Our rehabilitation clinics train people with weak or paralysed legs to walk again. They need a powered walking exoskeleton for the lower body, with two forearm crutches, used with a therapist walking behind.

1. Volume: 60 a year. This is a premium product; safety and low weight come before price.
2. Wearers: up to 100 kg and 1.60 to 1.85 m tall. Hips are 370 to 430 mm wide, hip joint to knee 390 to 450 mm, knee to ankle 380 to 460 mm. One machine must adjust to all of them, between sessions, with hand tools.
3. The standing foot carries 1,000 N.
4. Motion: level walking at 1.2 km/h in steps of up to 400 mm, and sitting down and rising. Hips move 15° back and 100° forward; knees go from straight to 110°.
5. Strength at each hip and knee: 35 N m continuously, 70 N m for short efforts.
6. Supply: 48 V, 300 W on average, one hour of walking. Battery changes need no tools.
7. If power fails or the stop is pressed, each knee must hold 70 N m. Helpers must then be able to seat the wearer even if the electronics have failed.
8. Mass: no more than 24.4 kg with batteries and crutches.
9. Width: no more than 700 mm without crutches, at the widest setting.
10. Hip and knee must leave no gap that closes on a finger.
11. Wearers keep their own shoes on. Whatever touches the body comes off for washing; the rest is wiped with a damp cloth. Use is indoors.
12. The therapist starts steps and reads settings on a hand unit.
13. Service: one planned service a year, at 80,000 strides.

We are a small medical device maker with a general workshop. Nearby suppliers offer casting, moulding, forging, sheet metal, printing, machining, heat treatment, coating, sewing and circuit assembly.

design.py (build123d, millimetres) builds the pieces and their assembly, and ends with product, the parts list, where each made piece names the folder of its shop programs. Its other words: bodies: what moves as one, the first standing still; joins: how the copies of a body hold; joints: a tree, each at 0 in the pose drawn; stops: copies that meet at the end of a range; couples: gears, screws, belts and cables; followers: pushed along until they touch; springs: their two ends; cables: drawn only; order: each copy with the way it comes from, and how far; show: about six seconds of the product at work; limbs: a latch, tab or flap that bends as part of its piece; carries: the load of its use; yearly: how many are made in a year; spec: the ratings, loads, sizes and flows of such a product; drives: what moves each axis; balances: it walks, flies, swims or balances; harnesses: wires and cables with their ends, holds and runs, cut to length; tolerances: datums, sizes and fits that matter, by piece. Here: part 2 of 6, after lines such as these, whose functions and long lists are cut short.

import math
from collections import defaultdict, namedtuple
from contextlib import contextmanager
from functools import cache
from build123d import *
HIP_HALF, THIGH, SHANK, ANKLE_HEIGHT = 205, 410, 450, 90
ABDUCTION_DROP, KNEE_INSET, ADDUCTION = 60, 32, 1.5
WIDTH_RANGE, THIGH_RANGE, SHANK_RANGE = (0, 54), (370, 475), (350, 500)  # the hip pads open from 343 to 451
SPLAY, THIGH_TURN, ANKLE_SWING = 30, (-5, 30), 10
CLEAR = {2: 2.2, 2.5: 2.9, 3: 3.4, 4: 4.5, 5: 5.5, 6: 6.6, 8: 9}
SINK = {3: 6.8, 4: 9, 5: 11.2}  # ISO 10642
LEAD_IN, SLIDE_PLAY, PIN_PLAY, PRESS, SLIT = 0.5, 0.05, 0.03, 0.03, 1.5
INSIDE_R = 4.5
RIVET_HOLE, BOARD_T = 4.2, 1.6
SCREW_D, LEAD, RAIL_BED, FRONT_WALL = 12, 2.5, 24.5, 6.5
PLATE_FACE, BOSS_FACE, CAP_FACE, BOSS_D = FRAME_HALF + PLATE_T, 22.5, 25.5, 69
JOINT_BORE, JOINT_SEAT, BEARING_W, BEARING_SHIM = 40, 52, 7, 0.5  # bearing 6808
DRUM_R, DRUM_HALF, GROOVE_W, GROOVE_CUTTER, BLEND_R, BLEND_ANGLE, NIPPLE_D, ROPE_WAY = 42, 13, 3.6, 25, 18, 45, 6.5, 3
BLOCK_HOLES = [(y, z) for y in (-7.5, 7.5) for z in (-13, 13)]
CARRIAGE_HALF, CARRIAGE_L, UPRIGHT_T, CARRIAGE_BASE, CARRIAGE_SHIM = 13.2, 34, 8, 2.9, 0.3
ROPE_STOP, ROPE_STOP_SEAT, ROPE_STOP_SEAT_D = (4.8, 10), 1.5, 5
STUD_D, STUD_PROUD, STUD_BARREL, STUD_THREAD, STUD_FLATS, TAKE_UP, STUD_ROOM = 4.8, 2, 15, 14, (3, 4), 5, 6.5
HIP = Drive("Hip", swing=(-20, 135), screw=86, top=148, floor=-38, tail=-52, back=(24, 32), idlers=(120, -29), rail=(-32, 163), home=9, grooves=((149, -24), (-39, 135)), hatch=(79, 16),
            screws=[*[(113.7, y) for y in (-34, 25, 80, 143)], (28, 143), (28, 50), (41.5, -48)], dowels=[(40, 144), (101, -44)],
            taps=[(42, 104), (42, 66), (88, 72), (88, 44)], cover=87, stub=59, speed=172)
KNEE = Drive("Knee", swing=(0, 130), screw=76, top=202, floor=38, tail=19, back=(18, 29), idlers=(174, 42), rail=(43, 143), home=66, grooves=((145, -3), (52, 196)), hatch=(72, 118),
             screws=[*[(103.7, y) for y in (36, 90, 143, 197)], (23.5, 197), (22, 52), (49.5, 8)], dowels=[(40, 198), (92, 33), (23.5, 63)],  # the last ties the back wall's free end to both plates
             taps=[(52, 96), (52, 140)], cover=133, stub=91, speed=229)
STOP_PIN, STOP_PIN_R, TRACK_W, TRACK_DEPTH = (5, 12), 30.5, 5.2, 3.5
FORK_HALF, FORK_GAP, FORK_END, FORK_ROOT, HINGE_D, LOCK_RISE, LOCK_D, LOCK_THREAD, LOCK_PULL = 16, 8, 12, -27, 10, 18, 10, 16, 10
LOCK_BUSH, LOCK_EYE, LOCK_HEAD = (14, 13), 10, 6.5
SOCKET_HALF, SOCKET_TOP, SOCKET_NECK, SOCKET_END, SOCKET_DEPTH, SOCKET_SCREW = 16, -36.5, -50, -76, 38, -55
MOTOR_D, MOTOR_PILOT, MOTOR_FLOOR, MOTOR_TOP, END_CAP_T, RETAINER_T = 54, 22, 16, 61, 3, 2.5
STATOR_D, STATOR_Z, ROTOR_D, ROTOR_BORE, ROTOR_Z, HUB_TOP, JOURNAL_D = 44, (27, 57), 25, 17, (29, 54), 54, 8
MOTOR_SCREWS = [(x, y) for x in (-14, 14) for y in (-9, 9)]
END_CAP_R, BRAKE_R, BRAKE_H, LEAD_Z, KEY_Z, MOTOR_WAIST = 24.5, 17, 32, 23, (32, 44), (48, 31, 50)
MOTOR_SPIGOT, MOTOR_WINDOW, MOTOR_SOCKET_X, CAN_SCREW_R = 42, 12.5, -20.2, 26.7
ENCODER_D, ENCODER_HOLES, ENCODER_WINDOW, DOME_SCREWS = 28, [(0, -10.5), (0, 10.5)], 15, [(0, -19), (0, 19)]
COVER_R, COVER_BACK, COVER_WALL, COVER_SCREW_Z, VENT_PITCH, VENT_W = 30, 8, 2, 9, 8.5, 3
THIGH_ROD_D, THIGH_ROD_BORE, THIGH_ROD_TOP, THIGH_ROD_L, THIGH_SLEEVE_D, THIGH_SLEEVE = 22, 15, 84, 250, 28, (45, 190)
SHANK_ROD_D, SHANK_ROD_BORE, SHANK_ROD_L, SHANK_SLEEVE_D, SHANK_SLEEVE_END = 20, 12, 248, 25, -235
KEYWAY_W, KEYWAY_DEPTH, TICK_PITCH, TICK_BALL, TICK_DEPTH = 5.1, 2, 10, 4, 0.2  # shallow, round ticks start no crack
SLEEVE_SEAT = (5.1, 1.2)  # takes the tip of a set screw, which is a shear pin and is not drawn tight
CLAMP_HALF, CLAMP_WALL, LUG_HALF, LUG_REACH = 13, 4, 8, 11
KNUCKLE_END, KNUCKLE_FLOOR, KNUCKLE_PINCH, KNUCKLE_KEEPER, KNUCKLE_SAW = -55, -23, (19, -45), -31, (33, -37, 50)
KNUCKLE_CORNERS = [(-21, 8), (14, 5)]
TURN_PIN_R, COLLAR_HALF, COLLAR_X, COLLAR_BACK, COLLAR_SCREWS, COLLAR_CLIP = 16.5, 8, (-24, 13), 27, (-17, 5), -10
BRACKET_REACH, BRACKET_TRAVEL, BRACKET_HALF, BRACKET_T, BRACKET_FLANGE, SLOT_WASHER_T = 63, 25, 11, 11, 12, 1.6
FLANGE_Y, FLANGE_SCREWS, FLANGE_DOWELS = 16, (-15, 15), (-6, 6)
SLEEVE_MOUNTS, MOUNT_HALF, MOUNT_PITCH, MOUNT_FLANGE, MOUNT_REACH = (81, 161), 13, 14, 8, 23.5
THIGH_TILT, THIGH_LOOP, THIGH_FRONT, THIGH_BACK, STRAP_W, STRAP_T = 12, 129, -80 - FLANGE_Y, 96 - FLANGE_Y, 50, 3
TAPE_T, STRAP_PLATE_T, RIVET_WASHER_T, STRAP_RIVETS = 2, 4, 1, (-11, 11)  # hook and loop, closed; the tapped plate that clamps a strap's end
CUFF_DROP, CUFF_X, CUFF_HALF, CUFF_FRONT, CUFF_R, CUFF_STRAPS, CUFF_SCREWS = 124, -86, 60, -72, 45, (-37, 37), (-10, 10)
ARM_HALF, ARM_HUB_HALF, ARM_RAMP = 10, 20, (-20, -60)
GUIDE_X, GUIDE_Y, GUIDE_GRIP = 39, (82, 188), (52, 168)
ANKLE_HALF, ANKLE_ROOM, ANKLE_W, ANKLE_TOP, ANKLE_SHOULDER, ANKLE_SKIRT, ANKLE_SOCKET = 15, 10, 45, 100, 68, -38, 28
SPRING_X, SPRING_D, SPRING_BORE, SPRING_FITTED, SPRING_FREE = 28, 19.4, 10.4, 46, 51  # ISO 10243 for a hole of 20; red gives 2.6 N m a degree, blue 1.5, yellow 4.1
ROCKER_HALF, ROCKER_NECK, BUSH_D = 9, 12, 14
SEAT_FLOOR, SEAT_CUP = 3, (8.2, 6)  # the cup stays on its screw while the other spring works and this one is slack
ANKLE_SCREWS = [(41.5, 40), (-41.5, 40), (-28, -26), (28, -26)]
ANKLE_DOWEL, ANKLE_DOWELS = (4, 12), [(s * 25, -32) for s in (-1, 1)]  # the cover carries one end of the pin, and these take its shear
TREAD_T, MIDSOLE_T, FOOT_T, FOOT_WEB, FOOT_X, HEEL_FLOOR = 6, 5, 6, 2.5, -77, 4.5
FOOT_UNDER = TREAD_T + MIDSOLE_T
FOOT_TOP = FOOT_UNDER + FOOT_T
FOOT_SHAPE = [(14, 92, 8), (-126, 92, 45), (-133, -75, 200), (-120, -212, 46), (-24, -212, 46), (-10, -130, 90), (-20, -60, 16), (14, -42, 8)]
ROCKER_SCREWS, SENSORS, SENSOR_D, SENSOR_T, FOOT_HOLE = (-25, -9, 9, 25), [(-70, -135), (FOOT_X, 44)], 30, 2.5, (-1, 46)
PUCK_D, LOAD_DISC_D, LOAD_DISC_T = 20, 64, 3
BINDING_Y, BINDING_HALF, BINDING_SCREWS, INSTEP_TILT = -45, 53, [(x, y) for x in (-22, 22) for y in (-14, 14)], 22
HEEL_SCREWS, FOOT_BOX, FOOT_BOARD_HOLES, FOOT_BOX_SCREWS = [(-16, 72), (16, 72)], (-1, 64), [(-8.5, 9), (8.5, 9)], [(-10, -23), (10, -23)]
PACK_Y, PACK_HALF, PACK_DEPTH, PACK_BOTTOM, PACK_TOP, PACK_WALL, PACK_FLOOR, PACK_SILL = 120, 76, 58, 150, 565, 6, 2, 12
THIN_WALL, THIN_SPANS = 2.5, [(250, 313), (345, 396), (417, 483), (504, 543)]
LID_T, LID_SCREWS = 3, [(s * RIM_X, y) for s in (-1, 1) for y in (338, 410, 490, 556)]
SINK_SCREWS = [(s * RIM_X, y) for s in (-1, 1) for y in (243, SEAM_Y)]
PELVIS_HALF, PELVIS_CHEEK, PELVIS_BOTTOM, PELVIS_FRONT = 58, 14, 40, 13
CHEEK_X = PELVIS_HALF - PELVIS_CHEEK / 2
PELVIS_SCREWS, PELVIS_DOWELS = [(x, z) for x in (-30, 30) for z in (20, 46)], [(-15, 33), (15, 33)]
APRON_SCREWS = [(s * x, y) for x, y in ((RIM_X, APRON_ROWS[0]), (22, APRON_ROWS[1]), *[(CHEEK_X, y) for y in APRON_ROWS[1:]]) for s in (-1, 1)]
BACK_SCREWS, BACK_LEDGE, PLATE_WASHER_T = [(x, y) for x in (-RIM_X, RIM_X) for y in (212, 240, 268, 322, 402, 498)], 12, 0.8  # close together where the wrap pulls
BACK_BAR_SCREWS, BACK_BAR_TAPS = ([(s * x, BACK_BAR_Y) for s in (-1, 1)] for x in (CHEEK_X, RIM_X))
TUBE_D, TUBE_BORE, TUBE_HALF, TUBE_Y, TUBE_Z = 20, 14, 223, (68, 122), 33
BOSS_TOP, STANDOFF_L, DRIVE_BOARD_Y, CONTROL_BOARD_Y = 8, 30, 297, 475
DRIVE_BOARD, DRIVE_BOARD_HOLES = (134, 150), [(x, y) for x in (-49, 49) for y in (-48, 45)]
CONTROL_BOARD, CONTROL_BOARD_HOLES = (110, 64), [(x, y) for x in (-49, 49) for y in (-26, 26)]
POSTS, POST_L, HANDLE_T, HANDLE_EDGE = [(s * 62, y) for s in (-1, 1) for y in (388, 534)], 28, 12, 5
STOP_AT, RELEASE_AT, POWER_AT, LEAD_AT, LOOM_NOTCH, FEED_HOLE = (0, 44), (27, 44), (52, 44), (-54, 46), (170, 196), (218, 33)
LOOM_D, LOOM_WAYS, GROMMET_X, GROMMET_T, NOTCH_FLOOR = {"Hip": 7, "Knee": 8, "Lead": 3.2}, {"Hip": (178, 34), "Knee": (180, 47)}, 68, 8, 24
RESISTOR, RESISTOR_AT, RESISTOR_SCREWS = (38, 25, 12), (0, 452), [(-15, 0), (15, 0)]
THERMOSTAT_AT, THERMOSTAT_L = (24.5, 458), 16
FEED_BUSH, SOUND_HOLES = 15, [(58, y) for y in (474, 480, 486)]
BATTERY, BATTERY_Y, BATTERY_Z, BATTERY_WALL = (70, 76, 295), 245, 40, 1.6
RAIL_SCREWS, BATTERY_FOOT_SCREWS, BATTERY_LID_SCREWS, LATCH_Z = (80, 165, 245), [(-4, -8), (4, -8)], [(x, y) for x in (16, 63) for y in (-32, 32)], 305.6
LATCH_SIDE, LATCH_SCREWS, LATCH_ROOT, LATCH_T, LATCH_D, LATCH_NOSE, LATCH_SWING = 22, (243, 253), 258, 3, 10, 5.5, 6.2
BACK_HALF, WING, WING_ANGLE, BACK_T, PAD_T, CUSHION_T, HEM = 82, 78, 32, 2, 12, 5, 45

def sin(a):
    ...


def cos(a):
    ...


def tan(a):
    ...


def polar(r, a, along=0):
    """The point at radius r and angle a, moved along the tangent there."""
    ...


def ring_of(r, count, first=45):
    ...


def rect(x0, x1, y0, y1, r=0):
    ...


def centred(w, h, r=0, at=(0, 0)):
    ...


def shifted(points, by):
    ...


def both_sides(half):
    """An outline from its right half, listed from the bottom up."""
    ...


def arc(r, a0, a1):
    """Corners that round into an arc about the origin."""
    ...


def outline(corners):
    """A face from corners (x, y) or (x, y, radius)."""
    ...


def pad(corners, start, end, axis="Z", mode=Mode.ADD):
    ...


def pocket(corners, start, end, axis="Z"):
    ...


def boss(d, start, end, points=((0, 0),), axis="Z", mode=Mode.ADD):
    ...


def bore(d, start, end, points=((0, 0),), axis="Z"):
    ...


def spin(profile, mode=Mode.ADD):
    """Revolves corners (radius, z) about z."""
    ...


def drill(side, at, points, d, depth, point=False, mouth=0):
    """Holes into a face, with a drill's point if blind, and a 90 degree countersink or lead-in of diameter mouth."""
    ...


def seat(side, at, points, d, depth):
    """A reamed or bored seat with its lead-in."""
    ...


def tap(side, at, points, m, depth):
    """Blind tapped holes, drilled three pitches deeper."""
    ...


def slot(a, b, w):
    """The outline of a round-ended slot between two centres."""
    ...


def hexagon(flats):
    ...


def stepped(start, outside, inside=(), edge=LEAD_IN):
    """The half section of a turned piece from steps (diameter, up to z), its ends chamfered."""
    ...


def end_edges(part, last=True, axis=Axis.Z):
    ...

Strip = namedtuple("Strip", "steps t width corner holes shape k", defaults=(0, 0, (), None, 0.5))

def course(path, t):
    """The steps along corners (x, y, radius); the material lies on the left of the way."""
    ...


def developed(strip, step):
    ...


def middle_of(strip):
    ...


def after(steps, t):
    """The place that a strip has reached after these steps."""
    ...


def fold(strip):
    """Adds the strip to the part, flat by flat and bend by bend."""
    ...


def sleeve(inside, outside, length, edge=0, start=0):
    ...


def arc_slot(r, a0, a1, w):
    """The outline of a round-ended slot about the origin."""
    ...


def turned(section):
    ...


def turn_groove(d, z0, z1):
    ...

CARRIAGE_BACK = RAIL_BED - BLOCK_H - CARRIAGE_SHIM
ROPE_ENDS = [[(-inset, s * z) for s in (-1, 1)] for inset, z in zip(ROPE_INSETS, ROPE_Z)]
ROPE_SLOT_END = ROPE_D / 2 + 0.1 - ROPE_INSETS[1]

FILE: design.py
def make_carriage():
    """Each way, the two pairs of ropes straddle the screw and pull close beside it, so that the rail's block takes no yaw and little pitch."""
    with BuildPart() as carriage:
        pad(rect(CARRIAGE_BACK - CARRIAGE_BASE, CARRIAGE_BACK, -CARRIAGE_HALF, CARRIAGE_HALF), -CARRIAGE_L / 2, CARRIAGE_L / 2)
        pad([(CARRIAGE_BACK, -CARRIAGE_HALF), (CARRIAGE_BACK, CARRIAGE_HALF), (-11.5, CARRIAGE_HALF), (-15.5, 5.5), (-15.5, -5.5), (-11.5, -CARRIAGE_HALF)], -UPRIGHT_T, 0)
        bore(18, -UPRIGHT_T, 0)  # M18 x 1, the ball nut's nose
        bore(STUD_D + 0.3, -UPRIGHT_T, 0, ROPE_ENDS[0])
        bore(ROPE_STOP_SEAT_D, -ROPE_STOP_SEAT, 0, ROPE_ENDS[1])
        for _, y in ROPE_ENDS[1]:
            pocket(rect(-20, ROPE_SLOT_END, y - GROOVE_W / 2, y + GROOVE_W / 2), -UPRIGHT_T, 0)
        bore(3, 0, CARRIAGE_HALF, [(0, -UPRIGHT_T / 2)], "Y")  # the set screw that locks the ball nut
        drill("+X", CARRIAGE_BACK, BLOCK_HOLES, CLEAR[3], CARRIAGE_BASE)
    return carriage.part


def make_carriage_shim():
    """Chosen from 0.2 to 0.4 thick, so that the nut runs free from end to end; the carriage floats sideways on its screws until then."""
    with BuildPart() as shim:
        pad(centred(22, CARRIAGE_L, 1), 0, CARRIAGE_SHIM)
        bore(CLEAR[3], 0, CARRIAGE_SHIM, BLOCK_HOLES)
    return shim.part


def ball_screw(drive):
    floor = drive.floor - drive.top
    with BuildPart() as screw:
        spin(stepped(floor - 8, [(6, floor + 1), (SCREW_D, MOTOR_FLOOR - 2 * BEARING_W), (JOURNAL_D, HUB_TOP + 4.5), (6, drive.stub)], edge=0.2))
        pocket(rect(2.8, 5, -1, 1), *KEY_Z)  # DIN 6885 keyway
        if drive is KNEE:
            pocket(rect(2.5, 4, -3, 3), MOTOR_TOP, drive.stub)  # the flat that drives the brake
    return screw.part


def make_hip_ball_screw():
    return ball_screw(HIP)


def make_knee_ball_screw():
    return ball_screw(KNEE)


def ball_nut():
    with BuildPart() as body:
        spin(stepped(-UPRIGHT_T, [(18, 0), (20, 20)], [(SCREW_D + 0.06, 20)], 0.3))
        for s in (-1, 1):
            pocket(centred(20, 2, at=(0, s * 10)), 13, 20)  # spanner flats
    return body.part


def make_hip_ball_nut():
    return ball_nut()


def make_knee_ball_nut():
    return ball_nut()


# The housing lifts off the bearing block with its stator, which bares the block's screws.
BEARING_BLOCK = stepped(-3, [(MOTOR_PILOT - PIN_PLAY, 0), (MOTOR_SPIGOT - PIN_PLAY, MOTOR_FLOOR - 0.1)], [(18, MOTOR_FLOOR - 2 * BEARING_W), (MOTOR_PILOT, MOTOR_FLOOR - 0.1)])
MOTOR_HOUSING = stepped(0, [(MOTOR_D, MOTOR_TOP)], [(MOTOR_SPIGOT, STATOR_Z[0]), (STATOR_D, MOTOR_TOP)])
END_CAP = stepped(MOTOR_TOP - 2, [(STATOR_D - SLIDE_PLAY, MOTOR_TOP), (MOTOR_D + 1, MOTOR_TOP + END_CAP_T)], [(40, MOTOR_TOP), (ENCODER_WINDOW, MOTOR_TOP + END_CAP_T)], 0.3)
ROTOR_HUB = stepped(MOTOR_FLOOR, [(12, ROTOR_Z[0] - 3), (21, ROTOR_Z[0]), (ROTOR_BORE - SLIDE_PLAY, HUB_TOP)], [(JOURNAL_D, HUB_TOP)], 0.3)
HUB_KEYWAY = (2, 5.1)  # DIN 6885


def make_bearing_block():
    with BuildPart() as block:
        spin(BEARING_BLOCK)
        bore(CLEAR[4], 0, MOTOR_FLOOR, MOTOR_SCREWS)
        for side, s in (("+X", 1), ("-X", -1)):
            tap(side, s * MOTOR_SPIGOT / 2, [(0, COVER_SCREW_Z)], 3, 6)
    return block.part


def make_motor_housing():
    with BuildPart() as housing:
        spin(MOTOR_HOUSING)
        turn_groove(*MOTOR_WAIST)
        tap("+Z", MOTOR_TOP, ring_of(END_CAP_R, 3, 0), 2.5, 6.5)
        drill("-X", -MOTOR_D / 2, [(0, LEAD_Z)], MOTOR_WINDOW, 9)
        for side, s in (("+X", 1), ("-X", -1)):
            drill(side, s * MOTOR_D / 2, [(0, COVER_SCREW_Z)], CLEAR[3], 8, mouth=SINK[3] + MOTOR_D - 2 * CAN_SCREW_R)
        for side, at in (("+Y", MOTOR_D / 2), ("-Y", -MOTOR_D / 2)):
            tap(side, at, [(0, COVER_SCREW_Z)], 3, 7)
    return housing.part


def make_bearing_retainer():
    with BuildPart() as retainer:
        boss(41.4, 0, RETAINER_T)
        bore(18, 0, RETAINER_T)
        bore(CLEAR[4], 0, RETAINER_T, MOTOR_SCREWS)
    return retainer.part


def make_motor_end_cap():
    with BuildPart() as cap:
        spin(END_CAP)
        for d, points in ((CLEAR[2.5], ring_of(END_CAP_R, 3, 0)), (3, ring_of(BRAKE_R, 3, 60)), (2, ENCODER_HOLES)):
            bore(d, MOTOR_TOP, MOTOR_TOP + END_CAP_T, points)
    return cap.part


def make_rotor_hub():
    with BuildPart() as hub:
        spin(ROTOR_HUB)
        pocket(rect(0, HUB_KEYWAY[1], -HUB_KEYWAY[0] / 2, HUB_KEYWAY[0] / 2), MOTOR_FLOOR, HUB_TOP)
    return hub.part


def make_rotor_key():
    with BuildPart() as key:
        pad(rect(2.8, 4.8, -1, 1), *KEY_Z)
    return key.part


def make_motor_rotor():
    return sleeve(ROTOR_BORE, ROTOR_D, ROTOR_Z[1] - ROTOR_Z[0], 0.3, ROTOR_Z[0])


def make_motor_stator():
    with BuildPart() as stator:
        spin(stepped(STATOR_Z[0], [(STATOR_D - SLIDE_PLAY, STATOR_Z[1] - 3), (39, STATOR_Z[1])], [(ROTOR_D + 0.8, STATOR_Z[1])], 0.3))
        pad(rect(MOTOR_SOCKET_X, -13.2, -5, 5), LEAD_Z - 4, STATOR_Z[0] + 1)  # the socket of phases and thermistor
    return stator.part


def make_knee_brake():
    with BuildPart() as brake:
        spin(stepped(0, [(42, BRAKE_H)], [(ENCODER_WINDOW, 3), (29, 7.2), (ENCODER_WINDOW, BRAKE_H)]))
        bore(CLEAR[3], 0, BRAKE_H, ring_of(BRAKE_R, 3, 60))
        bore(6, 27, BRAKE_H, ring_of(BRAKE_R, 3, 60))
        bore(2, BRAKE_H - 5, BRAKE_H, ENCODER_HOLES)
    return brake.part


def make_knee_brake_disc():
    with BuildPart() as disc:
        spin(stepped(1, [(12, 3.1), (28, 7.1), (12, 14)], [(6, 14)], 0))
        pad(rect(2.5, 4, -2.5, 2.5), 1, 14)
    return disc.part


def cover_section(r, back=COVER_BACK):
    return [(x - back * (x < 0), y, r - 0.5) for x, y in ring_of(r / cos(15), 12, 15)]


def cover_tie(drive):
    """Where a screw draws the two halves together, above the encoder."""
    return 6, MOTOR_TOP + END_CAP_T + BRAKE_H * (drive is KNEE) + 12


def motor_cover(drive):
    skirt, dome = -52, 22 if drive is KNEE else 13
    vents = [19 + VENT_PITCH * k for k in range(8 if drive is KNEE else 6)]
    with BuildPart() as cover:
        for wall, mode in ((0, Mode.ADD), (COVER_WALL, Mode.SUBTRACT)):
            with BuildPart(mode=mode) as skin:
                pad(cover_section(COVER_R - wall), -6, drive.cover - wall)
                fillet(end_edges(skin), dome - wall)
                loft([Pos(0, 0, z) * outline(cover_section(r - wall, back)) for z, r, back in ((-6, COVER_R, COVER_BACK), (skirt, PLATE_FACE + 3, 1))], ruled=True)
            if not wall and drive is KNEE:
                pad([(22, 16), (30.5, 14), (37, -2, 6), (37, -64, 1), (22, -64)], -PLATE_FACE, PLATE_FACE, "Y")  # the tongue over the housing's face
        boss(8.4, 0, COVER_R - 2.6, [cover_tie(drive)], "Y")
        pocket(rect(-50, 50, -50, 0), -70, drive.cover)
        pocket(rect(-50, RAIL_BED + FRONT_WALL + 0.8, -1, PLATE_FACE + 0.3), -70, 0.3)
        pocket(rect(-50, -17, -1, 40), -70, -4)
        pocket(rect(23, 31.8, -1, 40), -12, -0.5)
        pocket([(-50, -5), (-17, -5), (-24, 30, 5), (-50, 30)], -1, 40, "Y")  # the leads' way in
        slits = [Pos(0, 0, z) * outline(corners) for z in vents for corners in (rect(7, 40, 11, 40), rect(-15, 2, 20, 40))]
        slits += [Pos(0, 0, -14 - VENT_PITCH * k) * outline(rect(-11 + 2 * k, 9 - k, 18, 40)) for k in range(4)]
        extrude(slits, VENT_W, dir=(0, 0, 1), mode=Mode.SUBTRACT)
        boss(9, MOTOR_D / 2, COVER_R + 0.5, [(0, COVER_SCREW_Z)], "Y")
        bore(CLEAR[3], 0, 40, [(0, COVER_SCREW_Z)], "Y")
    return cover.part


def cover_half(drive, hand):
    with BuildPart() as half:
        add(motor_cover(drive))
        bore(3.2 if hand > 0 else 2.3, 0, 11, [cover_tie(drive)], "Y")
        bore(6, 3 if hand > 0 else 13, 40, [cover_tie(drive)], "Y")
        if hand < 0:
            mirror(about=Plane.XZ, mode=Mode.REPLACE)
    return half.part


def make_hip_motor_cover_a():
    return cover_half(HIP, 1)


def make_hip_motor_cover_b():
    return cover_half(HIP, -1)


def make_knee_motor_cover_a():
    return cover_half(KNEE, 1)


def make_knee_motor_cover_b():
    return cover_half(KNEE, -1)


# ================================================================ thigh and shank
def pinch_ring(r):
    """A ring with two lugs toward +x for a pinch screw."""
    root = polar(r, 50, (LUG_HALF - r * sin(50)) / cos(50))[0]
    return [(r + LUG_REACH, -LUG_HALF, 2), (r + LUG_REACH, LUG_HALF, 2), (root, LUG_HALF, INSIDE_R), *arc(r, 50, 310), (root, -LUG_HALF, INSIDE_R)]


def pinch_at(r):
    return r + LUG_REACH - 6


def pinch(r, heights, half):
    """The slit, and M5 screw holes across it with their spot faces."""
    points = [(pinch_at(r), z) for z in heights]
    pocket(rect(0, r + LUG_REACH, -SLIT / 2, SLIT / 2), -half, half)
    bore(CLEAR[5], 0, LUG_HALF, points, "Y")
    bore(9.5, LUG_HALF - 1, r, points, "Y")
    bore(5, -r, 0, points, "Y")


def make_knuckle():
    def shoulder(x, angle):
        return x, (x * sin(angle) - FORK_END) / cos(angle)

    ridge = polar(FORK_END / cos(SPLAY / 2), -90 + ADDUCTION - SPLAY / 2)
    lock = polar(LOCK_RISE, 90 + ADDUCTION)
    (saw_x, saw_z, saw_d), ((heel, heel_r), (toe, toe_r)) = KNUCKLE_SAW, KNUCKLE_CORNERS
    with BuildPart() as knuckle:
        pad([(-21, KNUCKLE_END), (27, KNUCKLE_END), (27, -36, 3), (15, -32, INSIDE_R), shoulder(15, ADDUCTION - SPLAY), ridge, shoulder(-13.5, ADDUCTION), (-21, -24, 8)],
            -FORK_HALF, FORK_HALF, "Y")  # the two shoulders are the stops; the bevel leaves no ledge to nip against the hip's plate
        pad([(heel, -FORK_HALF, heel_r), (toe, -FORK_HALF, toe_r), (toe, -LUG_HALF), (28, -LUG_HALF), (28, LUG_HALF), (toe, LUG_HALF), (toe, FORK_HALF, toe_r),
             (heel, FORK_HALF, heel_r)], KNUCKLE_END, 0, mode=Mode.INTERSECT)
        eye = [(lock[0] + s * LOCK_EYE, lock[1] + LOCK_EYE, LOCK_EYE) for s in (1, -1)]
        pad([(-13.5, -20), (14, -24), shoulder(15, ADDUCTION - SPLAY), (12, 4, 20), *eye, shoulder(-13.5, ADDUCTION)], 0.05 - FORK_GAP, FORK_GAP - 0.05, "Y")
        seat("+Y", FORK_GAP - 0.05, [(0, 0)], HINGE_D, 2 * FORK_GAP)
        seat("+Y", FORK_GAP - 0.05, [lock], LOCK_BUSH[0] - PRESS, 2 * FORK_GAP)
        seat("-Z", KNUCKLE_END, [(0, 0)], THIGH_ROD_D, KNUCKLE_FLOOR - KNUCKLE_END)
        drill("-Z", KNUCKLE_END, [(-TURN_PIN_R, 0)], 5, 10)
        drill("-Z", KNUCKLE_END, [(-TURN_PIN_R, 0)], 4.8, 11, point=True)
        drill("-X", -21, [(0, KNUCKLE_KEEPER)], 5, 12)
        pocket(slot((saw_x, -90), (saw_x, saw_z), saw_d), -SLIT / 2, SLIT / 2, "Y")
        bore(CLEAR[5], 0, LUG_HALF, [KNUCKLE_PINCH], "Y")
        bore(5, -LUG_HALF, 0, [KNUCKLE_PINCH], "Y")
    return knuckle.part


HINGE_PIN_L = 2 * ANKLE_HALF
HINGE_PIN = stepped(-2, [(14, 0), (HINGE_D - PIN_PLAY, HINGE_PIN_L)])


def make_hinge_pin():
    with BuildPart() as pin:
        spin(HINGE_PIN)
        tap("+Z", HINGE_PIN_L, [(0, 0)], 5, 10.5)
    return pin.part


LOCK_COLLAR = (-6.9, -4.9)


def make_lock_plunger():
    """The body of an indexing plunger, z = 0 on the fork's front cheek. Its stroke is so short that the knob clears the knee motor at every fit."""
    with BuildPart() as body:
        spin(stepped(0.1 + FORK_GAP - FORK_HALF, [(LOCK_THREAD, 1)]))
        pad(hexagon(17), 0, LOCK_HEAD)
        bore(LOCK_D, -FORK_HALF, LOCK_HEAD)
        bore(LOCK_D + 3, LOCK_COLLAR[0], LOCK_COLLAR[1] + LOCK_PULL)
    return body.part


def make_lock_pin():
    tip, r, (low, high), neck = 0.5 + FORK_GAP - FORK_HALF - LOCK_PULL, LOCK_D / 2 - 0.02, LOCK_COLLAR, LOCK_HEAD + 0.2
    return turned([(0, tip), (r - 0.6, tip), (r, tip + 1), (r, low), (r + 1.4, low), (r + 1.4, high), (r, high), (r, neck), (4, neck), (4, 9, 2), (7, 12, 1), (7, 15, 1), (0, 15)])


def make_lock_bush():
    return sleeve(LOCK_D, *LOCK_BUSH, 0.3)


THIGH_KEY = THIGH - THIGH_SLEEVE[1] - CLAMP_HALF / 2 - THIGH_ROD_TOP
THIGH_KEYWAY = [THIGH - THIGH_KEY - length for length in THIGH_RANGE]
SHANK_ROD_TOP = ANKLE_TOP - ANKLE_SOCKET + SHANK_ROD_L
SHANK_KEYWAY = [length + SHANK_SLEEVE_END - CLAMP_HALF / 2 - SHANK_ROD_TOP for length in SHANK_RANGE]
KEEPER_Z = THIGH_ROD_TOP - ABDUCTION_DROP + KNUCKLE_KEEPER
KEEPER_GROOVE = (THIGH_ROD_D - 2 * KEYWAY_DEPTH, KEEPER_Z - KEYWAY_W / 2, KEEPER_Z + KEYWAY_W / 2)
THIGH_ROD = stepped(-THIGH_ROD_L, [(THIGH_ROD_D - SLIDE_PLAY, 0)], [(THIGH_ROD_BORE, 0)])
SHANK_ROD = stepped(-SHANK_ROD_L, [(SHANK_ROD_D - SLIDE_PLAY, 0)], [(SHANK_ROD_BORE, 0)])
THIGH_TUBE = stepped(THIGH_SLEEVE[0], [(THIGH_SLEEVE_D - SLIDE_PLAY, THIGH_SLEEVE[1])], [(THIGH_ROD_D, THIGH_SLEEVE[1])])
SHANK_TUBE = stepped(SHANK_SLEEVE_END, [(SHANK_SLEEVE_D - SLIDE_PLAY, SOCKET_END + SOCKET_DEPTH)], [(SHANK_ROD_D, SOCKET_END + SOCKET_DEPTH)])


def ticks(keyway):
    return [min(keyway) + z for z in range(0, int(max(keyway) - min(keyway)) + 1, TICK_PITCH)]


def engrave(d, heights):
    bore(TICK_BALL, -d / 2, d / 2, [((d + TICK_BALL) / 2 - TICK_DEPTH, z) for z in heights], "Y")


def keyed_rod(d, keyway):
    """The keyway whose ends stop the telescope, and opposite it the scale that it is set by."""
    pocket(slot((0, keyway[0]), (0, keyway[1]), KEYWAY_W), -d, KEYWAY_DEPTH - d / 2, "X")
    engrave(d, ticks(keyway))


def make_thigh_rod():
    """Keyway and scale face sideways, on the neutral axis of the joints' torque."""
    with BuildPart() as rod:
        spin(THIGH_ROD)
        turn_groove(*KEEPER_GROOVE)
        keyed_rod(THIGH_ROD_D, THIGH_KEYWAY)
    return rod.part


def make_shank_rod():
    """Keyway and scale face sideways, on the neutral axis of the bending that walking brings."""
    with BuildPart() as rod:
        spin(SHANK_ROD)
        keyed_rod(SHANK_ROD_D, SHANK_KEYWAY)
        bore(5, -SHANK_ROD_D, SHANK_ROD_D, [(0, ANKLE_SOCKET / 2 - SHANK_ROD_L)], "X")
    return rod.part


def make_thigh_sleeve():
    with BuildPart() as tube:
        spin(THIGH_TUBE)
        drill("+Y", THIGH_SLEEVE_D / 2, [(0, z) for z in SLEEVE_MOUNTS], *SLEEVE_SEAT)
    return tube.part


def make_shank_sleeve():
    with BuildPart() as tube:
        spin(SHANK_TUBE)
        for side, s in (("+Y", 1), ("-Y", -1)):
            drill(side, s * SHANK_SLEEVE_D / 2, [(0, SOCKET_SCREW)], *SLEEVE_SEAT)
    return tube.part


def tube_clamp(sleeve_d, rod_d, either_side=False):
    """One screw draws it onto the sleeve, the other onto the rod."""
    r = sleeve_d / 2 + CLAMP_WALL
    with BuildPart() as clamp:
        pad(pinch_ring(r), -CLAMP_HALF, CLAMP_HALF)
        seat("+Z", CLAMP_HALF, [(0, 0)], rod_d, CLAMP_HALF)
        seat("-Z", -CLAMP_HALF, [(0, 0)], sleeve_d, CLAMP_HALF)
        pinch(r, (-CLAMP_HALF / 2, CLAMP_HALF / 2), CLAMP_HALF)
        bore(5, -r, r * either_side, [(0, CLAMP_HALF / 2)], "Y")
    return clamp.part


def make_thigh_clamp():
    return tube_clamp(THIGH_SLEEVE_D, THIGH_ROD_D, either_side=True)  # the key goes into the inner hole on either leg


def make_shank_clamp():
    return tube_clamp(SHANK_SLEEVE_D, SHANK_ROD_D)


MOUNT_FACE = PLATE_FACE - KNEE_INSET


def make_sleeve_mount():
    r, top = THIGH_SLEEVE_D / 2 + 3.5, MOUNT_FACE + MOUNT_FLANGE
    with BuildPart() as mount:
        pad([(MOUNT_FACE, -30), (top, -30, 1), (top, -r), (r, -r, r), (r, r, r), (-r, r, r), (-r, -8, 6), (MOUNT_FACE, -14, 8)], -MOUNT_HALF, MOUNT_HALF)
        seat("+Z", MOUNT_HALF, [(0, 0)], THIGH_SLEEVE_D, 2 * MOUNT_HALF)
        drill("-X", MOUNT_FACE, [(-MOUNT_REACH, s * MOUNT_PITCH / 2) for s in (-1, 1)], CLEAR[5], MOUNT_FLANGE)
        bore(5, 0, r, axis="Y")
    return mount.part


COLLAR_R = THIGH_ROD_D / 2 + 5

def make_thigh_collar():
    ring = pinch_ring(COLLAR_R)
    inner, outer = COLLAR_X
    block = [(outer, LUG_HALF, 3), (outer, COLLAR_BACK, 1), (inner, COLLAR_BACK, 3), (inner, -COLLAR_R, 8), (polar(COLLAR_R / cos(20), 70)[0], -COLLAR_R, COLLAR_R)]
    with BuildPart() as collar:
        pad([*ring[:2], *block, ring[-1]], -COLLAR_HALF, COLLAR_HALF)
        seat("+Z", COLLAR_HALF, [(0, 0)], THIGH_ROD_D, 2 * COLLAR_HALF)
        pinch(COLLAR_R, [0], COLLAR_HALF)
        pocket(arc_slot(TURN_PIN_R, 180 - THIGH_TURN[1], 180 - THIGH_TURN[0], TRACK_W), -COLLAR_HALF, COLLAR_HALF)  # its ends stop the thigh's turn
        tap("+Y", COLLAR_BACK, [(x, 0) for x in COLLAR_SCREWS], 6, 9.5)
        tap("-Y", -COLLAR_R, [(COLLAR_CLIP, 0)], 3, 5)
    return collar.part


def make_thigh_bracket():
    face, back, end, rear = -BRACKET_REACH, BRACKET_FLANGE - BRACKET_REACH, COLLAR_X[1], COLLAR_BACK + BRACKET_T
    front, play = 2 * FLANGE_Y - rear, (CLEAR[6] - 6) / 2
    with BuildPart() as bracket:
        pad([(face, front, 1), (back, front, 4), (back, COLLAR_BACK, INSIDE_R), (end, COLLAR_BACK, 1), (end, rear, 3), (face, rear, 1)], -BRACKET_HALF, BRACKET_HALF)
        pocket(slot((COLLAR_SCREWS[0] - BRACKET_TRAVEL + play, 0), (COLLAR_SCREWS[1] - play, 0), CLEAR[6]), COLLAR_BACK, rear, "Y")  # its ends stop the slide
        drill("-X", face, [(FLANGE_Y + FLANGE_SCREWS[0], 0)], 5, BRACKET_FLANGE)
        tap("-X", face, [(FLANGE_Y + FLANGE_SCREWS[1], 0)], 5, 12.5)
        drill("-X", face, [(FLANGE_Y + y, 0) for y in FLANGE_DOWELS], 4, BRACKET_FLANGE + 1)
    return bracket.part


def folded(strip):
    with BuildPart() as part:
        fold(strip)
    return part.part


RIVET_ROW, BOW_T, BOW_R, BOW_SLANT, BOW_TIP, BOW_CROWN = 10, 5, 45, 63, 20, 87  # rivets stand before the plate's middle, the strap's screws behind it
RIVET_SINK = 7.5  # DIN 661, flush on the side of the skin
STRAP_RECESS = 1  # the strap's screws lie this far below the bow's face, so that they fill their plate's thread
THIGH_PLATE = Strip([("run", BRACKET_HALF + 14), ("bend", -THIGH_TILT, 40), ("run", 46)], BOW_T, 46, 8, [(-24 + x, s * RIVET_ROW, RIVET_HOLE) for x in STRAP_RIVETS for s in (-1, 1)])


def rivet_holes(*rows):
    return [(x, y, RIVET_HOLE) for x in rows for y in STRAP_RIVETS]


def hook_path(inset, start, tip):
    """Past the knee motor on a slant, and over the front of the thigh: x inward from the plate, y backward."""
    r, front, shift = BOW_R - inset, THIGH_FRONT + inset, inset * tan(22.5)
    reach = r * tan(BOW_TIP / 2)
    crown = (BOW_CROWN + reach, front)
    return [(inset, start), (inset, THIGH_FRONT + BOW_SLANT + shift, r), (BOW_SLANT + shift, front, r), (*crown, r), *shifted([polar(reach + tip, BOW_TIP)], crown)]


BOW_PATH, THIGH_PAD_PATH, THIGH_TAPE_PATH = hook_path(0, 23, 5.5), hook_path(BOW_T + TAPE_T, 32, 10), hook_path(-TAPE_T, 0, 3)  # the pad overhangs the bow all round
PAD_TAPE_PATH = hook_path(BOW_T, 0, 3)  # it leaves the strap's screws bare
# The strap's tail lies on the bow's hook tape; let out to an overlap of 50, it closes on a thigh of 650 girth.
THIGH_STRAP_PATH = [(-BOW_T, -4), (-BOW_T, THIGH_BACK, 58), (THIGH_LOOP, THIGH_BACK, 60), (THIGH_LOOP, THIGH_FRONT - TAPE_T, THIGH_LOOP - BOW_CROWN - 3),
                    THIGH_TAPE_PATH[2], (-12, sum(THIGH_TAPE_PATH[2][:2]) + 12, 20), (-12, 26)]
THIGH_BOW = Strip(course(BOW_PATH, BOW_T), BOW_T, 44, 5)
THIGH_PAD = Strip(course(THIGH_PAD_PATH, 6), 6, 54, 3)
THIGH_PAD_TAPE = Strip(course(PAD_TAPE_PATH, TAPE_T), TAPE_T, 25)  # narrow, so that it passes the wrap's D rings when the hip is bent
THIGH_STRAP = Strip(course(THIGH_STRAP_PATH, STRAP_T), STRAP_T, STRAP_W, 8, rivet_holes(RIVET_ROW - THIGH_STRAP_PATH[0][1]))
THIGH_TAPE_FROM = course(THIGH_TAPE_PATH, TAPE_T)[:2]
THIGH_TAPE = Strip(course(THIGH_TAPE_PATH, TAPE_T)[2:], TAPE_T, 38)


def make_thigh_tape():
    return folded(THIGH_TAPE)


def make_strap_plate():
    with BuildPart() as plate:
        pad(centred(16, 44, 4), 0, STRAP_PLATE_T)
        bore(4, 0, STRAP_PLATE_T, [(0, y) for y in STRAP_RIVETS])
    return plate.part


def make_thigh_plate():
    with BuildPart() as plate:
        fold(THIGH_PLATE)
        drill("+Z", BOW_T, [(BRACKET_HALF, y) for y in FLANGE_SCREWS], CLEAR[5], BOW_T, mouth=SINK[5])
        bore(4, 0, BOW_T, [(BRACKET_HALF, y) for y in FLANGE_DOWELS])
    return plate.part


def make_thigh_bow():
    with BuildPart() as bow:
        fold(THIGH_BOW)
        rivets, screws = ([(BOW_PATH[0][1] + s * RIVET_ROW, y) for y in STRAP_RIVETS] for s in (1, -1))
        drill("+Z", BOW_T, rivets, RIVET_HOLE, BOW_T, mouth=RIVET_SINK)
        drill("+Z", BOW_T, screws, SINK[4], STRAP_RECESS)
        drill("+Z", BOW_T - STRAP_RECESS, screws, CLEAR[4], BOW_T - STRAP_RECESS, mouth=SINK[4])
    return bow.part


def flush_rivet(grip):
    return turned([(0, -grip - 2.4), (2.4, -grip - 1.7), (3.5, -grip), (2, -grip), (2, 2 - RIVET_SINK / 2), (RIVET_SINK / 2, 0), (0, 0)])


def make_bow_rivet():
    return flush_rivet(2 * BOW_T)


def make_thigh_pad_tape():
    return folded(THIGH_PAD_TAPE)


def make_thigh_pad():
    return folded(THIGH_PAD)


def make_thigh_side_pad():
    with BuildPart() as cushion:
        pad([(29, -28, 4), (29, 28, 4), (-54, 28, 26), (-54, -28, 26)], 0, 6)
    return cushion.part


def make_thigh_strap():
    return folded(THIGH_STRAP)


def cable_guide(hand):
    with BuildPart() as guide:
        pad([(GUIDE_X - 8.5, 0), (GUIDE_X + 8.5, 0), (GUIDE_X + 8.5, 17, 8), (GUIDE_X - 8.5, 17, 8)], *GUIDE_Y, "Y")
        pad(rect(GUIDE_X, 57, GUIDE_Y[0] + 6, GUIDE_Y[1] - 6, 4), 0, 7)
        pad([(GUIDE_X, 0), (58, 0), (58, 15, 6), (GUIDE_X, 15)], GUIDE_GRIP[1] - 6, GUIDE_GRIP[1] + 6, "Y")
        pocket(slot((GUIDE_X, -6), (GUIDE_X, 8.5), 12.5), *GUIDE_Y, "Y")
        pocket(centred(4.5, 18, at=(GUIDE_GRIP[0], 0)), GUIDE_GRIP[1] - 7, GUIDE_GRIP[1] + 7, "Y")
        bore(LOOM_D["Knee"] - 1, GUIDE_GRIP[1] - 7, GUIDE_GRIP[1] + 7, [(GUIDE_GRIP[0], 9)], "Y")
        bore(CLEAR[3], 0, 3, KNEE.taps)
        bore(6.5, 3, 7, KNEE.taps)
        if hand < 0:
            mirror(about=Plane.XY, mode=Mode.REPLACE)
    return guide.part


def make_right_cable_guide():
    return cable_guide(1)


def make_left_cable_guide():
    return cable_guide(-1)


ARM_R = SHANK_SLEEVE_D / 2 + CLAMP_WALL


def make_cuff_arm():
    """Drawn with its lugs toward +x, which is backward on the leg; y runs inward."""
    ring, front, tip = pinch_ring(ARM_R), CUFF_FRONT, 18 - CUFF_X
    hub = polar(ARM_R / cos(20), 70)[0]
    reach = [(hub, ARM_R, ARM_R), (-10, ARM_R, 16), (-24, 7, 14), (front, 7, 40), (front, tip, 1), (front - 12, tip, 5), (front - 12, -7, 52), (-24, -7, 14), (-10, -ARM_R, 16), (hub, -ARM_R, ARM_R)]
    with BuildPart() as arm:
        pad([*ring[:3], *reach, ring[-1]], -ARM_HUB_HALF, ARM_HUB_HALF)
        for s in (-1, 1):
            pocket([(ARM_RAMP[0], s * ARM_HUB_HALF), (ARM_RAMP[1], s * ARM_HALF), (-100, s * ARM_HALF), (-100, s * ARM_HUB_HALF)], -30, tip, "Y")
        seat("+Z", ARM_HUB_HALF, [(0, 0)], SHANK_SLEEVE_D, 2 * ARM_HUB_HALF)
        pinch(ARM_R, (-12, 12), ARM_HUB_HALF)
        bore(4, front - 12, front, [(y - CUFF_X, 0) for y in CUFF_SCREWS], "X")
    return arm.part


def cuff_path(inset, end):
    half, front = CUFF_HALF - inset, CUFF_FRONT + inset
    return [(CUFF_X - half, end), (CUFF_X - half, front, CUFF_R - inset), (CUFF_X + half, front, CUFF_R - inset), (CUFF_X + half, end)]


CUFF_RIVET_Y, CUFF_END = -16, -5
CUFF_SHELL = Strip(course(cuff_path(0, CUFF_END), 3), 3, 140, 12)
CUFF_MIDDLE = middle_of(CUFF_SHELL)
CUFF_RIVETS = [z + y for z in CUFF_STRAPS for y in STRAP_RIVETS]
CUFF_SHELL = CUFF_SHELL._replace(holes=[*[(CUFF_MIDDLE + x, 0, CLEAR[4]) for x in CUFF_SCREWS], *[(CUFF_RIVET_Y - CUFF_END, z, CLEAR[4]) for z in CUFF_RIVETS]])
LINER_PATH, LINER_TAPE_PATH = cuff_path(CUFF_SHELL.t + TAPE_T, 0), cuff_path(CUFF_SHELL.t, CUFF_RIVET_Y - 6)
SHIN_TAPE_PATH = [*cuff_path(-TAPE_T, CUFF_END - 6)[:2], (CUFF_X + 12, CUFF_FRONT - TAPE_T)]
SHIN_STRAP_PATH = [(CUFF_X + CUFF_HALF, CUFF_RIVET_Y - 15), (CUFF_X + CUFF_HALF, 60, 52), (SHIN_TAPE_PATH[0][0], 60, 52), SHIN_TAPE_PATH[1],
                   (-8, CUFF_FRONT - TAPE_T, 60), (36, CUFF_FRONT + 12)]
CUFF_LINER = Strip(course(LINER_PATH, CUSHION_T), CUSHION_T, 156, 14)
SHIN_STRAP = Strip(course(SHIN_STRAP_PATH[::-1], STRAP_T), STRAP_T, STRAP_W, 12, rivet_holes(-15))


# The backer spreads the straps' pull over the whole front of the shell, which it clamps against the arm
BACKER_T, BACKER_W, BACKER_ANGLE, BACKER_END = 3, 44, 55, 5
BACKER_R = CUFF_R - CUFF_SHELL.t
BACKER_CORNER = (CUFF_HALF - CUFF_R + BACKER_R * tan(BACKER_ANGLE / 2), 0)
BACKER_PATH = shifted(both_sides([*shifted([polar(BACKER_R * tan(BACKER_ANGLE / 2) + BACKER_END, BACKER_ANGLE)], BACKER_CORNER), (*BACKER_CORNER, BACKER_R)]), (CUFF_X, CUFF_FRONT + CUFF_SHELL.t))[::-1]
CUFF_BACKER = Strip(course(BACKER_PATH, BACKER_T), BACKER_T, BACKER_W, 4)


def make_cuff_backer():
    with BuildPart() as backer:
        fold(CUFF_BACKER)
        with Locations(after(CUFF_BACKER.steps[:2], BACKER_T)):
            drill("+Z", BACKER_T, [(CUFF_HALF - CUFF_R + x, 0) for x in CUFF_SCREWS], CLEAR[4], BACKER_T, mouth=SINK[4])
    return backer.part


def make_shin_tape():
    return folded(Strip(course(SHIN_TAPE_PATH, TAPE_T), TAPE_T, STRAP_W))


def make_liner_tape():
    return folded(Strip(course(LINER_TAPE_PATH, TAPE_T), TAPE_T, 25))


def make_cuff_shell():
    return folded(CUFF_SHELL)


def make_cuff_liner():
    return folded(CUFF_LINER)


def make_shin_strap():
    return folded(SHIN_STRAP)


# ================================================================ ankle and foot
ANKLE_SHAPE = [(32, ANKLE_SKIRT, 6), (ANKLE_W, -14, 12), (ANKLE_W, ANKLE_SHOULDER, 9)]
ROCKER_BASE = FOOT_TOP - ANKLE_HEIGHT
ROCKER_X = ROCKER_BASE * tan(ADDUCTION)


def make_ankle_housing():
    def flank(y):
        return (ROCKER_NECK - y * sin(ANKLE_SWING)) / cos(ANKLE_SWING), y

    roof = ANKLE_SHOULDER - 8
    with BuildPart() as housing:
        pad(both_sides([*ANKLE_SHAPE, (ANKLE_HALF, ANKLE_SHOULDER, 6.5), (ANKLE_HALF, ANKLE_TOP, 2)]), -ANKLE_HALF, ANKLE_HALF)
        pocket(rect(-50, 50, -50, ANKLE_SHOULDER + 7), ANKLE_ROOM + 2, ANKLE_HALF)
        pocket(both_sides([flank(-45), (*flank(-17), 1), (39, -17, INSIDE_R), (39, roof, INSIDE_R)]), -ANKLE_ROOM, ANKLE_HALF)  # its mouth's flanks are the stops
        seat("-Z", -ANKLE_HALF, [(0, 0)], HINGE_D, ANKLE_HALF - ANKLE_ROOM)
        seat("+Y", ANKLE_TOP, [(0, 0)], SHANK_ROD_D, ANKLE_SOCKET)
        bore(5, -ANKLE_HALF, ANKLE_HALF, [(0, ANKLE_TOP - ANKLE_SOCKET / 2)])
        bore(8, roof, ANKLE_SHOULDER, [(s * SPRING_X, 0) for s in (-1, 1)], "Y")
        tap("+Z", ANKLE_ROOM + 2, ANKLE_SCREWS, 3, 6.5)
        drill("+Z", ANKLE_ROOM + 2, ANKLE_DOWELS, ANKLE_DOWEL[0], 10)
        drill("+Z", ANKLE_ROOM + 2, ANKLE_DOWELS, ANKLE_DOWEL[0] - 0.2, 11, point=True)
    return housing.part


def make_ankle_cover():
    with BuildPart() as cover:
        pad(both_sides(ANKLE_SHAPE), ANKLE_ROOM + 2, ANKLE_HALF)
        boss(22, ANKLE_ROOM, ANKLE_ROOM + 2)
        seat("-Z", ANKLE_ROOM, [(0, 0)], HINGE_D, ANKLE_HALF - ANKLE_ROOM)
        seat("-Z", ANKLE_ROOM + 2, ANKLE_DOWELS, ANKLE_DOWEL[0], ANKLE_HALF - ANKLE_ROOM)
        bore(CLEAR[3], ANKLE_ROOM, ANKLE_HALF, ANKLE_SCREWS)
    return cover.part


def make_ankle_rocker():
    with BuildPart() as rocker:
        pad(both_sides([(33, -80), (33, -57, 4), (ROCKER_NECK, -47, 6.5), (ROCKER_NECK, -11, INSIDE_R), (37, -7, 3), (37, 0, 1), (15, 0, INSIDE_R), (8, 13, 8)]), -ROCKER_HALF, ROCKER_HALF)
        seat("+Z", ROCKER_HALF, [(0, 0)], BUSH_D, 2 * ROCKER_HALF)
        bore(8, -12, 0, [(s * SPRING_X, 0) for s in (-1, 1)], "Y")
        with Locations(Rot(-ADDUCTION, 0, 0)):  # the sole lies level under the slanted leg
            add(Solid.make_box(80, 20, 40, Plane((-40, ROCKER_BASE - 20, -20))), mode=Mode.SUBTRACT)
            tap("-Y", ROCKER_BASE, [(x, ROCKER_X) for x in ROCKER_SCREWS], 5, 11.5)
    return rocker.part


ANKLE_BUSH = stepped(1, [(BUSH_D + PRESS, ROCKER_HALF), (19, ANKLE_ROOM - 0.12)], [(HINGE_D, ANKLE_ROOM - 0.12)], 0.3)
SEAT_TOP = SEAT_FLOOR + SEAT_CUP[1]
SPRING_SEAT = stepped(-10, [(9.8, 0), (18, 5), (12, SEAT_TOP)], edge=0.3)


def make_ankle_bush():
    return turned(ANKLE_BUSH)


def make_spring_seat():
    with BuildPart() as cup:
        spin(SPRING_SEAT)
        drill("+Z", SEAT_TOP, [(0, 0)], *SEAT_CUP)
    return cup.part


def make_ankle_spring():
    return sleeve(SPRING_BORE, SPRING_D, SPRING_FITTED)


LEAD_WAYS = [[SENSORS[0], (-38, -94), (-38, 34), (-22, 49), FOOT_HOLE], [SENSORS[1], (-22, 52), FOOT_HOLE]]


def foot_plate(hand):
    with BuildPart() as plate:
        pad(FOOT_SHAPE, FOOT_UNDER, FOOT_TOP)
        bore(SENSOR_D + 1, FOOT_UNDER, FOOT_UNDER + SENSOR_T, SENSORS)
        for way in LEAD_WAYS:
            for a, b in zip(way, way[1:]):
                pocket(slot(a, b, 7), FOOT_UNDER, FOOT_UNDER + SENSOR_T)
        for corners in (rect(-108, -36, -196, -158, 16), rect(-122, -70, -110, -70, 8), rect(-121, -50, -20, 20, 8)):
            pocket(corners, FOOT_UNDER, FOOT_TOP - FOOT_WEB)
        bore(13, FOOT_UNDER, FOOT_UNDER + SENSOR_T, [FOOT_HOLE])
        bore(9, FOOT_UNDER, FOOT_TOP, [FOOT_HOLE])
        drill("-Z", FOOT_UNDER, [(ROCKER_X, y) for y in ROCKER_SCREWS], CLEAR[5], FOOT_T, mouth=SINK[5])
        bore(4, FOOT_UNDER, FOOT_TOP, shifted(BINDING_SCREWS, (FOOT_X, BINDING_Y)) + shifted(HEEL_SCREWS, (FOOT_X, 0)))
        bore(3, FOOT_UNDER, FOOT_TOP, shifted(FOOT_BOX_SCREWS, FOOT_BOX))
        bore(2, FOOT_UNDER, FOOT_TOP, shifted(FOOT_BOARD_HOLES, FOOT_BOX))
        if hand < 0:
            mirror(about=Plane.YZ, mode=Mode.REPLACE)
    return plate.part


def make_left_foot_plate():
    return foot_plate(1)


def make_right_foot_plate():
    return foot_plate(-1)


def make_midsole():
    with BuildPart() as sole:
        pad(FOOT_SHAPE, -MIDSOLE_T / 2, MIDSOLE_T / 2)
        bore(LOAD_DISC_D + 2, -MIDSOLE_T, MIDSOLE_T, SENSORS)
    return sole.part


def make_load_disc():
    """It stands in a window of the soft midsole and carries the load of toe or heel from the tread to the sensor's puck."""
    with BuildPart() as disc:
        boss(LOAD_DISC_D, 0, LOAD_DISC_T)
    return disc.part


def make_sole_tread():
    with BuildPart() as tread:
        pad(FOOT_SHAPE, -TREAD_T / 2, TREAD_T / 2)
        for centre, angles, reach in ((SENSORS[0], range(-180, 1, 36), 46), (SENSORS[1], range(0, 181, 45), 35)):
            for a in angles:
                pocket(slot(*shifted([polar(22, a), polar(reach, a)], centre), 8), -TREAD_T, TREAD_T)
        for y in range(-105, 20, 24):
            pocket(slot((FOOT_X - 40, y), (FOOT_X + 40, y), 8), -TREAD_T, TREAD_T)
    return tread.part


def make_force_sensor():
    return turned(stepped(LOAD_DISC_T - MIDSOLE_T, [(PUCK_D, 0), (SENSOR_D, SENSOR_T)], edge=0))


FOOT_BOARD, FOOT_LEAD = (24, 26), (26, 5)


def bare_board(size, holes, d):
    with BuildPart() as board:
        pad(centred(*size, 2), 0, BOARD_T)
        bore(d, 0, BOARD_T, holes)
    return board.part


def make_foot_board():
    return bare_board(FOOT_BOARD, FOOT_BOARD_HOLES, CLEAR[2])


def make_foot_box():
    with BuildPart() as box:
        pad(rect(-15, 15, -28, 27, 5), 0, 13)
        fillet(end_edges(box), 2)
        pocket(rect(-13, 13, -26, 25, 3), 0, 11.4)
        boss(8, 0, 12, FOOT_BOX_SCREWS)
        bore(CLEAR[3], 0, 13, FOOT_BOX_SCREWS)
        bore(6.2, 3, 13, FOOT_BOX_SCREWS)
        pocket(slot((0, -4), (0, FOOT_LEAD[1]), 6), 20, 30, "Y")
    return box.part


def make_foot_grommet():
    y, z = FOOT_LEAD
    with BuildPart() as grommet:
        for half, start, end in ((3, -1, 1), (4.5, -2, -1), (4.5, 1, 2)):
            pad([(-half, 0), (half, 0), (half, z + half, half), (-half, z + half, half)], y + start, y + end, "Y")
        bore(LOOM_D["Lead"] - 0.3, y - 2, y + 2, [(0, z)], "Y")
    return grommet.part


def make_heel_cup():
    with BuildPart() as cup:
        pad([(-46, 40), (46, 40), (46, 90, 42), (-46, 90, 42)], 0, 42)
        pocket([(-43, 30), (43, 30), (43, 87, 39), (-43, 87, 39)], HEEL_FLOOR, 42)
        pocket(rect(-43, 43, 30, 64), 0, HEEL_FLOOR)
        pocket([(39, 12), (62, 43), (39, 43)], -50, 50, "X")
        for s in (-1, 1):
            pocket(centred(22, 20, 4, (s * 16, 20)), 64, 95, "Y")
        bore(CLEAR[4], 0, HEEL_FLOOR, HEEL_SCREWS)
    return cup.part


# Across the foot: x from its middle, y up.
BINDING_RIVET = 34
BINDING_PATH = [(-BINDING_HALF, 46), (-BINDING_HALF, 0, 5), (BINDING_HALF, 0, 5), (BINDING_HALF, 46)]
BINDING = Strip(course(BINDING_PATH, 2.5), 2.5, 56, 10, k=0.38)
BINDING_MIDDLE = middle_of(BINDING)
BINDING = BINDING._replace(holes=[*[(BINDING_MIDDLE + x, y, CLEAR[4]) for x, y in BINDING_SCREWS], *[(s * (46 - BINDING_RIVET), 0, RIVET_HOLE) for s in (-1, 1)]])
# Pad, strap and buckle hang on the outer rivet and the toothed strap on the inner one, so the binding opens and draws tight; it is drawn shut
INSTEP_TOP, INSTEP_T, LADDER_T, BUCKLE_FLOOR = 74, 5, 2, 4.5
STRAP_HALF, STRAP_TOP = BINDING_HALF + INSTEP_T, INSTEP_TOP + INSTEP_T
LADDER_TOP = STRAP_TOP + LADDER_T + BUCKLE_FLOOR
INSTEP_PATH = [(-BINDING_HALF, 20), (-BINDING_HALF, INSTEP_TOP, 38), (BINDING_HALF, INSTEP_TOP, 38), (BINDING_HALF, -15)]
RATCHET_PATH = [(-12, STRAP_TOP), (STRAP_HALF, STRAP_TOP, 43), (STRAP_HALF, -15)]
LADDER_PATH = [(-STRAP_HALF, -12), (-STRAP_HALF, LADDER_TOP, 43), (36, LADDER_TOP)]
INSTEP_PAD = Strip(course(INSTEP_PATH, INSTEP_T), INSTEP_T, 70, 14)
INSTEP_CROWN = sum(developed(INSTEP_PAD, s) for s in INSTEP_PAD.steps[:2]) + INSTEP_PAD.steps[2][1] / 2
INSTEP_PAD = INSTEP_PAD._replace(holes=[(x, 0, RIVET_HOLE) for x in (INSTEP_CROWN, -15)])
INSTEP_STRAP = Strip(course(RATCHET_PATH, LADDER_T), LADDER_T, 20, 6, [(x, 0, RIVET_HOLE) for x in (12, -15)])
LADDER_STRAP = Strip(course(LADDER_PATH, LADDER_T), LADDER_T, 20, 6, [(12, 0, RIVET_HOLE)])


def make_binding_bracket():
    return folded(BINDING)


def make_instep_pad():
    return folded(INSTEP_PAD)


def make_instep_strap():
    return folded(INSTEP_STRAP)


def make_instep_tab():
    with BuildPart() as tab:
        pad(rect(-15, 8, -35, 35, 8), 0, INSTEP_T)
        bore(RIVET_HOLE, 0, INSTEP_T)
    return tab.part


def make_ladder_strap():
    return folded(LADDER_STRAP)


def make_ratchet_buckle():
    drum = BUCKLE_FLOOR + LADDER_T + 3.5
    with BuildPart() as buckle:
        pad([(-15, 0), (15, 0), (14, drum + 4.5, 4), (-6, drum + 4.5, 4)], -13, 13, "Y")
        pocket(rect(-20, 20, -10.5, 10.5), BUCKLE_FLOOR, drum + 5)
        boss(7, -11, 11, [(9, drum)], "Y")
        pad([(9, drum + 1), (-24, drum + 3), (-24, drum + 5), (9, drum + 3)], -9, 9, "Y")
        bore(RIVET_HOLE, 0, 2)
        bore(8, 2, drum + 6)
    return buckle.part


# ================================================================ backpack
BOARD_BOSSES = shifted(DRIVE_BOARD_HOLES, (0, DRIVE_BOARD_Y)) + shifted(CONTROL_BOARD_HOLES, (0, CONTROL_BOARD_Y))
LID_TOP = PACK_DEPTH + LID_T
HANDLE_TOP = LID_TOP + POST_L + HANDLE_T


def make_torso_frame():
    inner, roof = PACK_HALF - PACK_WALL, PACK_TOP - PACK_WALL
    with BuildPart() as frame:
        pad(both_sides([(62, PACK_BOTTOM, 4), (PACK_HALF, 205, 20), (PACK_HALF, PACK_TOP, 8)]), 0, PACK_DEPTH)
        pocket(both_sides([(58, PACK_BOTTOM + PACK_SILL, 9.5), (inner, 206, 14), (inner, roof, 9.5)]), PACK_FLOOR, PACK_DEPTH)
        for span in THIN_SPANS:
            pocket(rect(THIN_WALL - PACK_HALF, PACK_HALF - THIN_WALL, *span, 9.5), BACK_LEDGE if span is THIN_SPANS[0] else PACK_FLOOR, PACK_DEPTH)
        pocket(rect(-80, 80, *LOOM_NOTCH), NOTCH_FLOOR, PACK_DEPTH)
        boss(10, PACK_FLOOR, BOSS_TOP, BOARD_BOSSES)
        bore(3, 0, BOSS_TOP, BOARD_BOSSES)
        pad(centred(RESISTOR[0] + 11, RESISTOR[1] + 2, 3, (RESISTOR_AT[0] + 5, RESISTOR_AT[1])), PACK_FLOOR, BOSS_TOP)
        bore(3, 0, BOSS_TOP, [THERMOSTAT_AT])
        bore(4, 0, BOSS_TOP, shifted(RESISTOR_SCREWS, RESISTOR_AT))
        tap("+Z", PACK_DEPTH, LID_SCREWS + SINK_SCREWS + APRON_SCREWS[:2], 3, 7.5)
        tap("-Z", 0, BACK_SCREWS, 3, 8)
        drill("-Y", PACK_BOTTOM, PELVIS_SCREWS, CLEAR[6], PACK_SILL)
        seat("-Y", PACK_BOTTOM, PELVIS_DOWELS, 6, PACK_SILL)
        for d, points in ((16, [STOP_AT, RELEASE_AT, POWER_AT]), (12, [LEAD_AT]), (5, ANCHORS)):
            bore(d, roof, PACK_TOP, points, "Y")
        for side, at in (("+X", PACK_HALF), ("-X", -PACK_HALF)):
            drill(side, at, [(BATTERY_Y + y, BATTERY_Z) for y in RAIL_SCREWS], 4, PACK_WALL + 1)
            drill(side, at, [(BATTERY_Y + y, LATCH_SIDE) for y in LATCH_SCREWS], 3, PACK_WALL)
            drill(side, at, [(BATTERY_Y + LATCH_Z - 0.75, LATCH_SIDE)], LATCH_D + 2.5, PACK_WALL + 4)  # its upper edge backs the latch's nose
            drill(side, at, [(BATTERY_Y + y, BATTERY_Z + z) for z, y in BATTERY_FOOT_SCREWS], 3, PACK_WALL)
            drill(side, at, [FEED_HOLE], FEED_BUSH, PACK_WALL)
    return frame.part


def make_pelvis_block():
    inner, under = PELVIS_HALF - PELVIS_CHEEK, PACK_BOTTOM - PELVIS_CHEEK
    with BuildPart() as block:
        pad(both_sides([(inner, under, 9.5), (inner, PELVIS_BOTTOM, 3), (PELVIS_HALF, PELVIS_BOTTOM, 3), (PELVIS_HALF, PACK_BOTTOM)]), PELVIS_FRONT, PACK_DEPTH)
        seat("+X", PELVIS_HALF, [(y, TUBE_Z) for y in TUBE_Y], TUBE_D, 2 * PELVIS_HALF)
        bore(6, under, PACK_BOTTOM, PELVIS_SCREWS, "Y")
        seat("+Y", PACK_BOTTOM, PELVIS_DOWELS, 6, PELVIS_CHEEK)
        bore(6, TUBE_Z, PACK_DEPTH, [(s * CHEEK_X, y) for s in (-1, 1) for y in TUBE_Y])
        tap("+Z", PACK_DEPTH, APRON_SCREWS[2:], 3, 7.5)
        tap("-Z", PELVIS_FRONT, BACK_BAR_SCREWS, 5, 13.5)
    return block.part
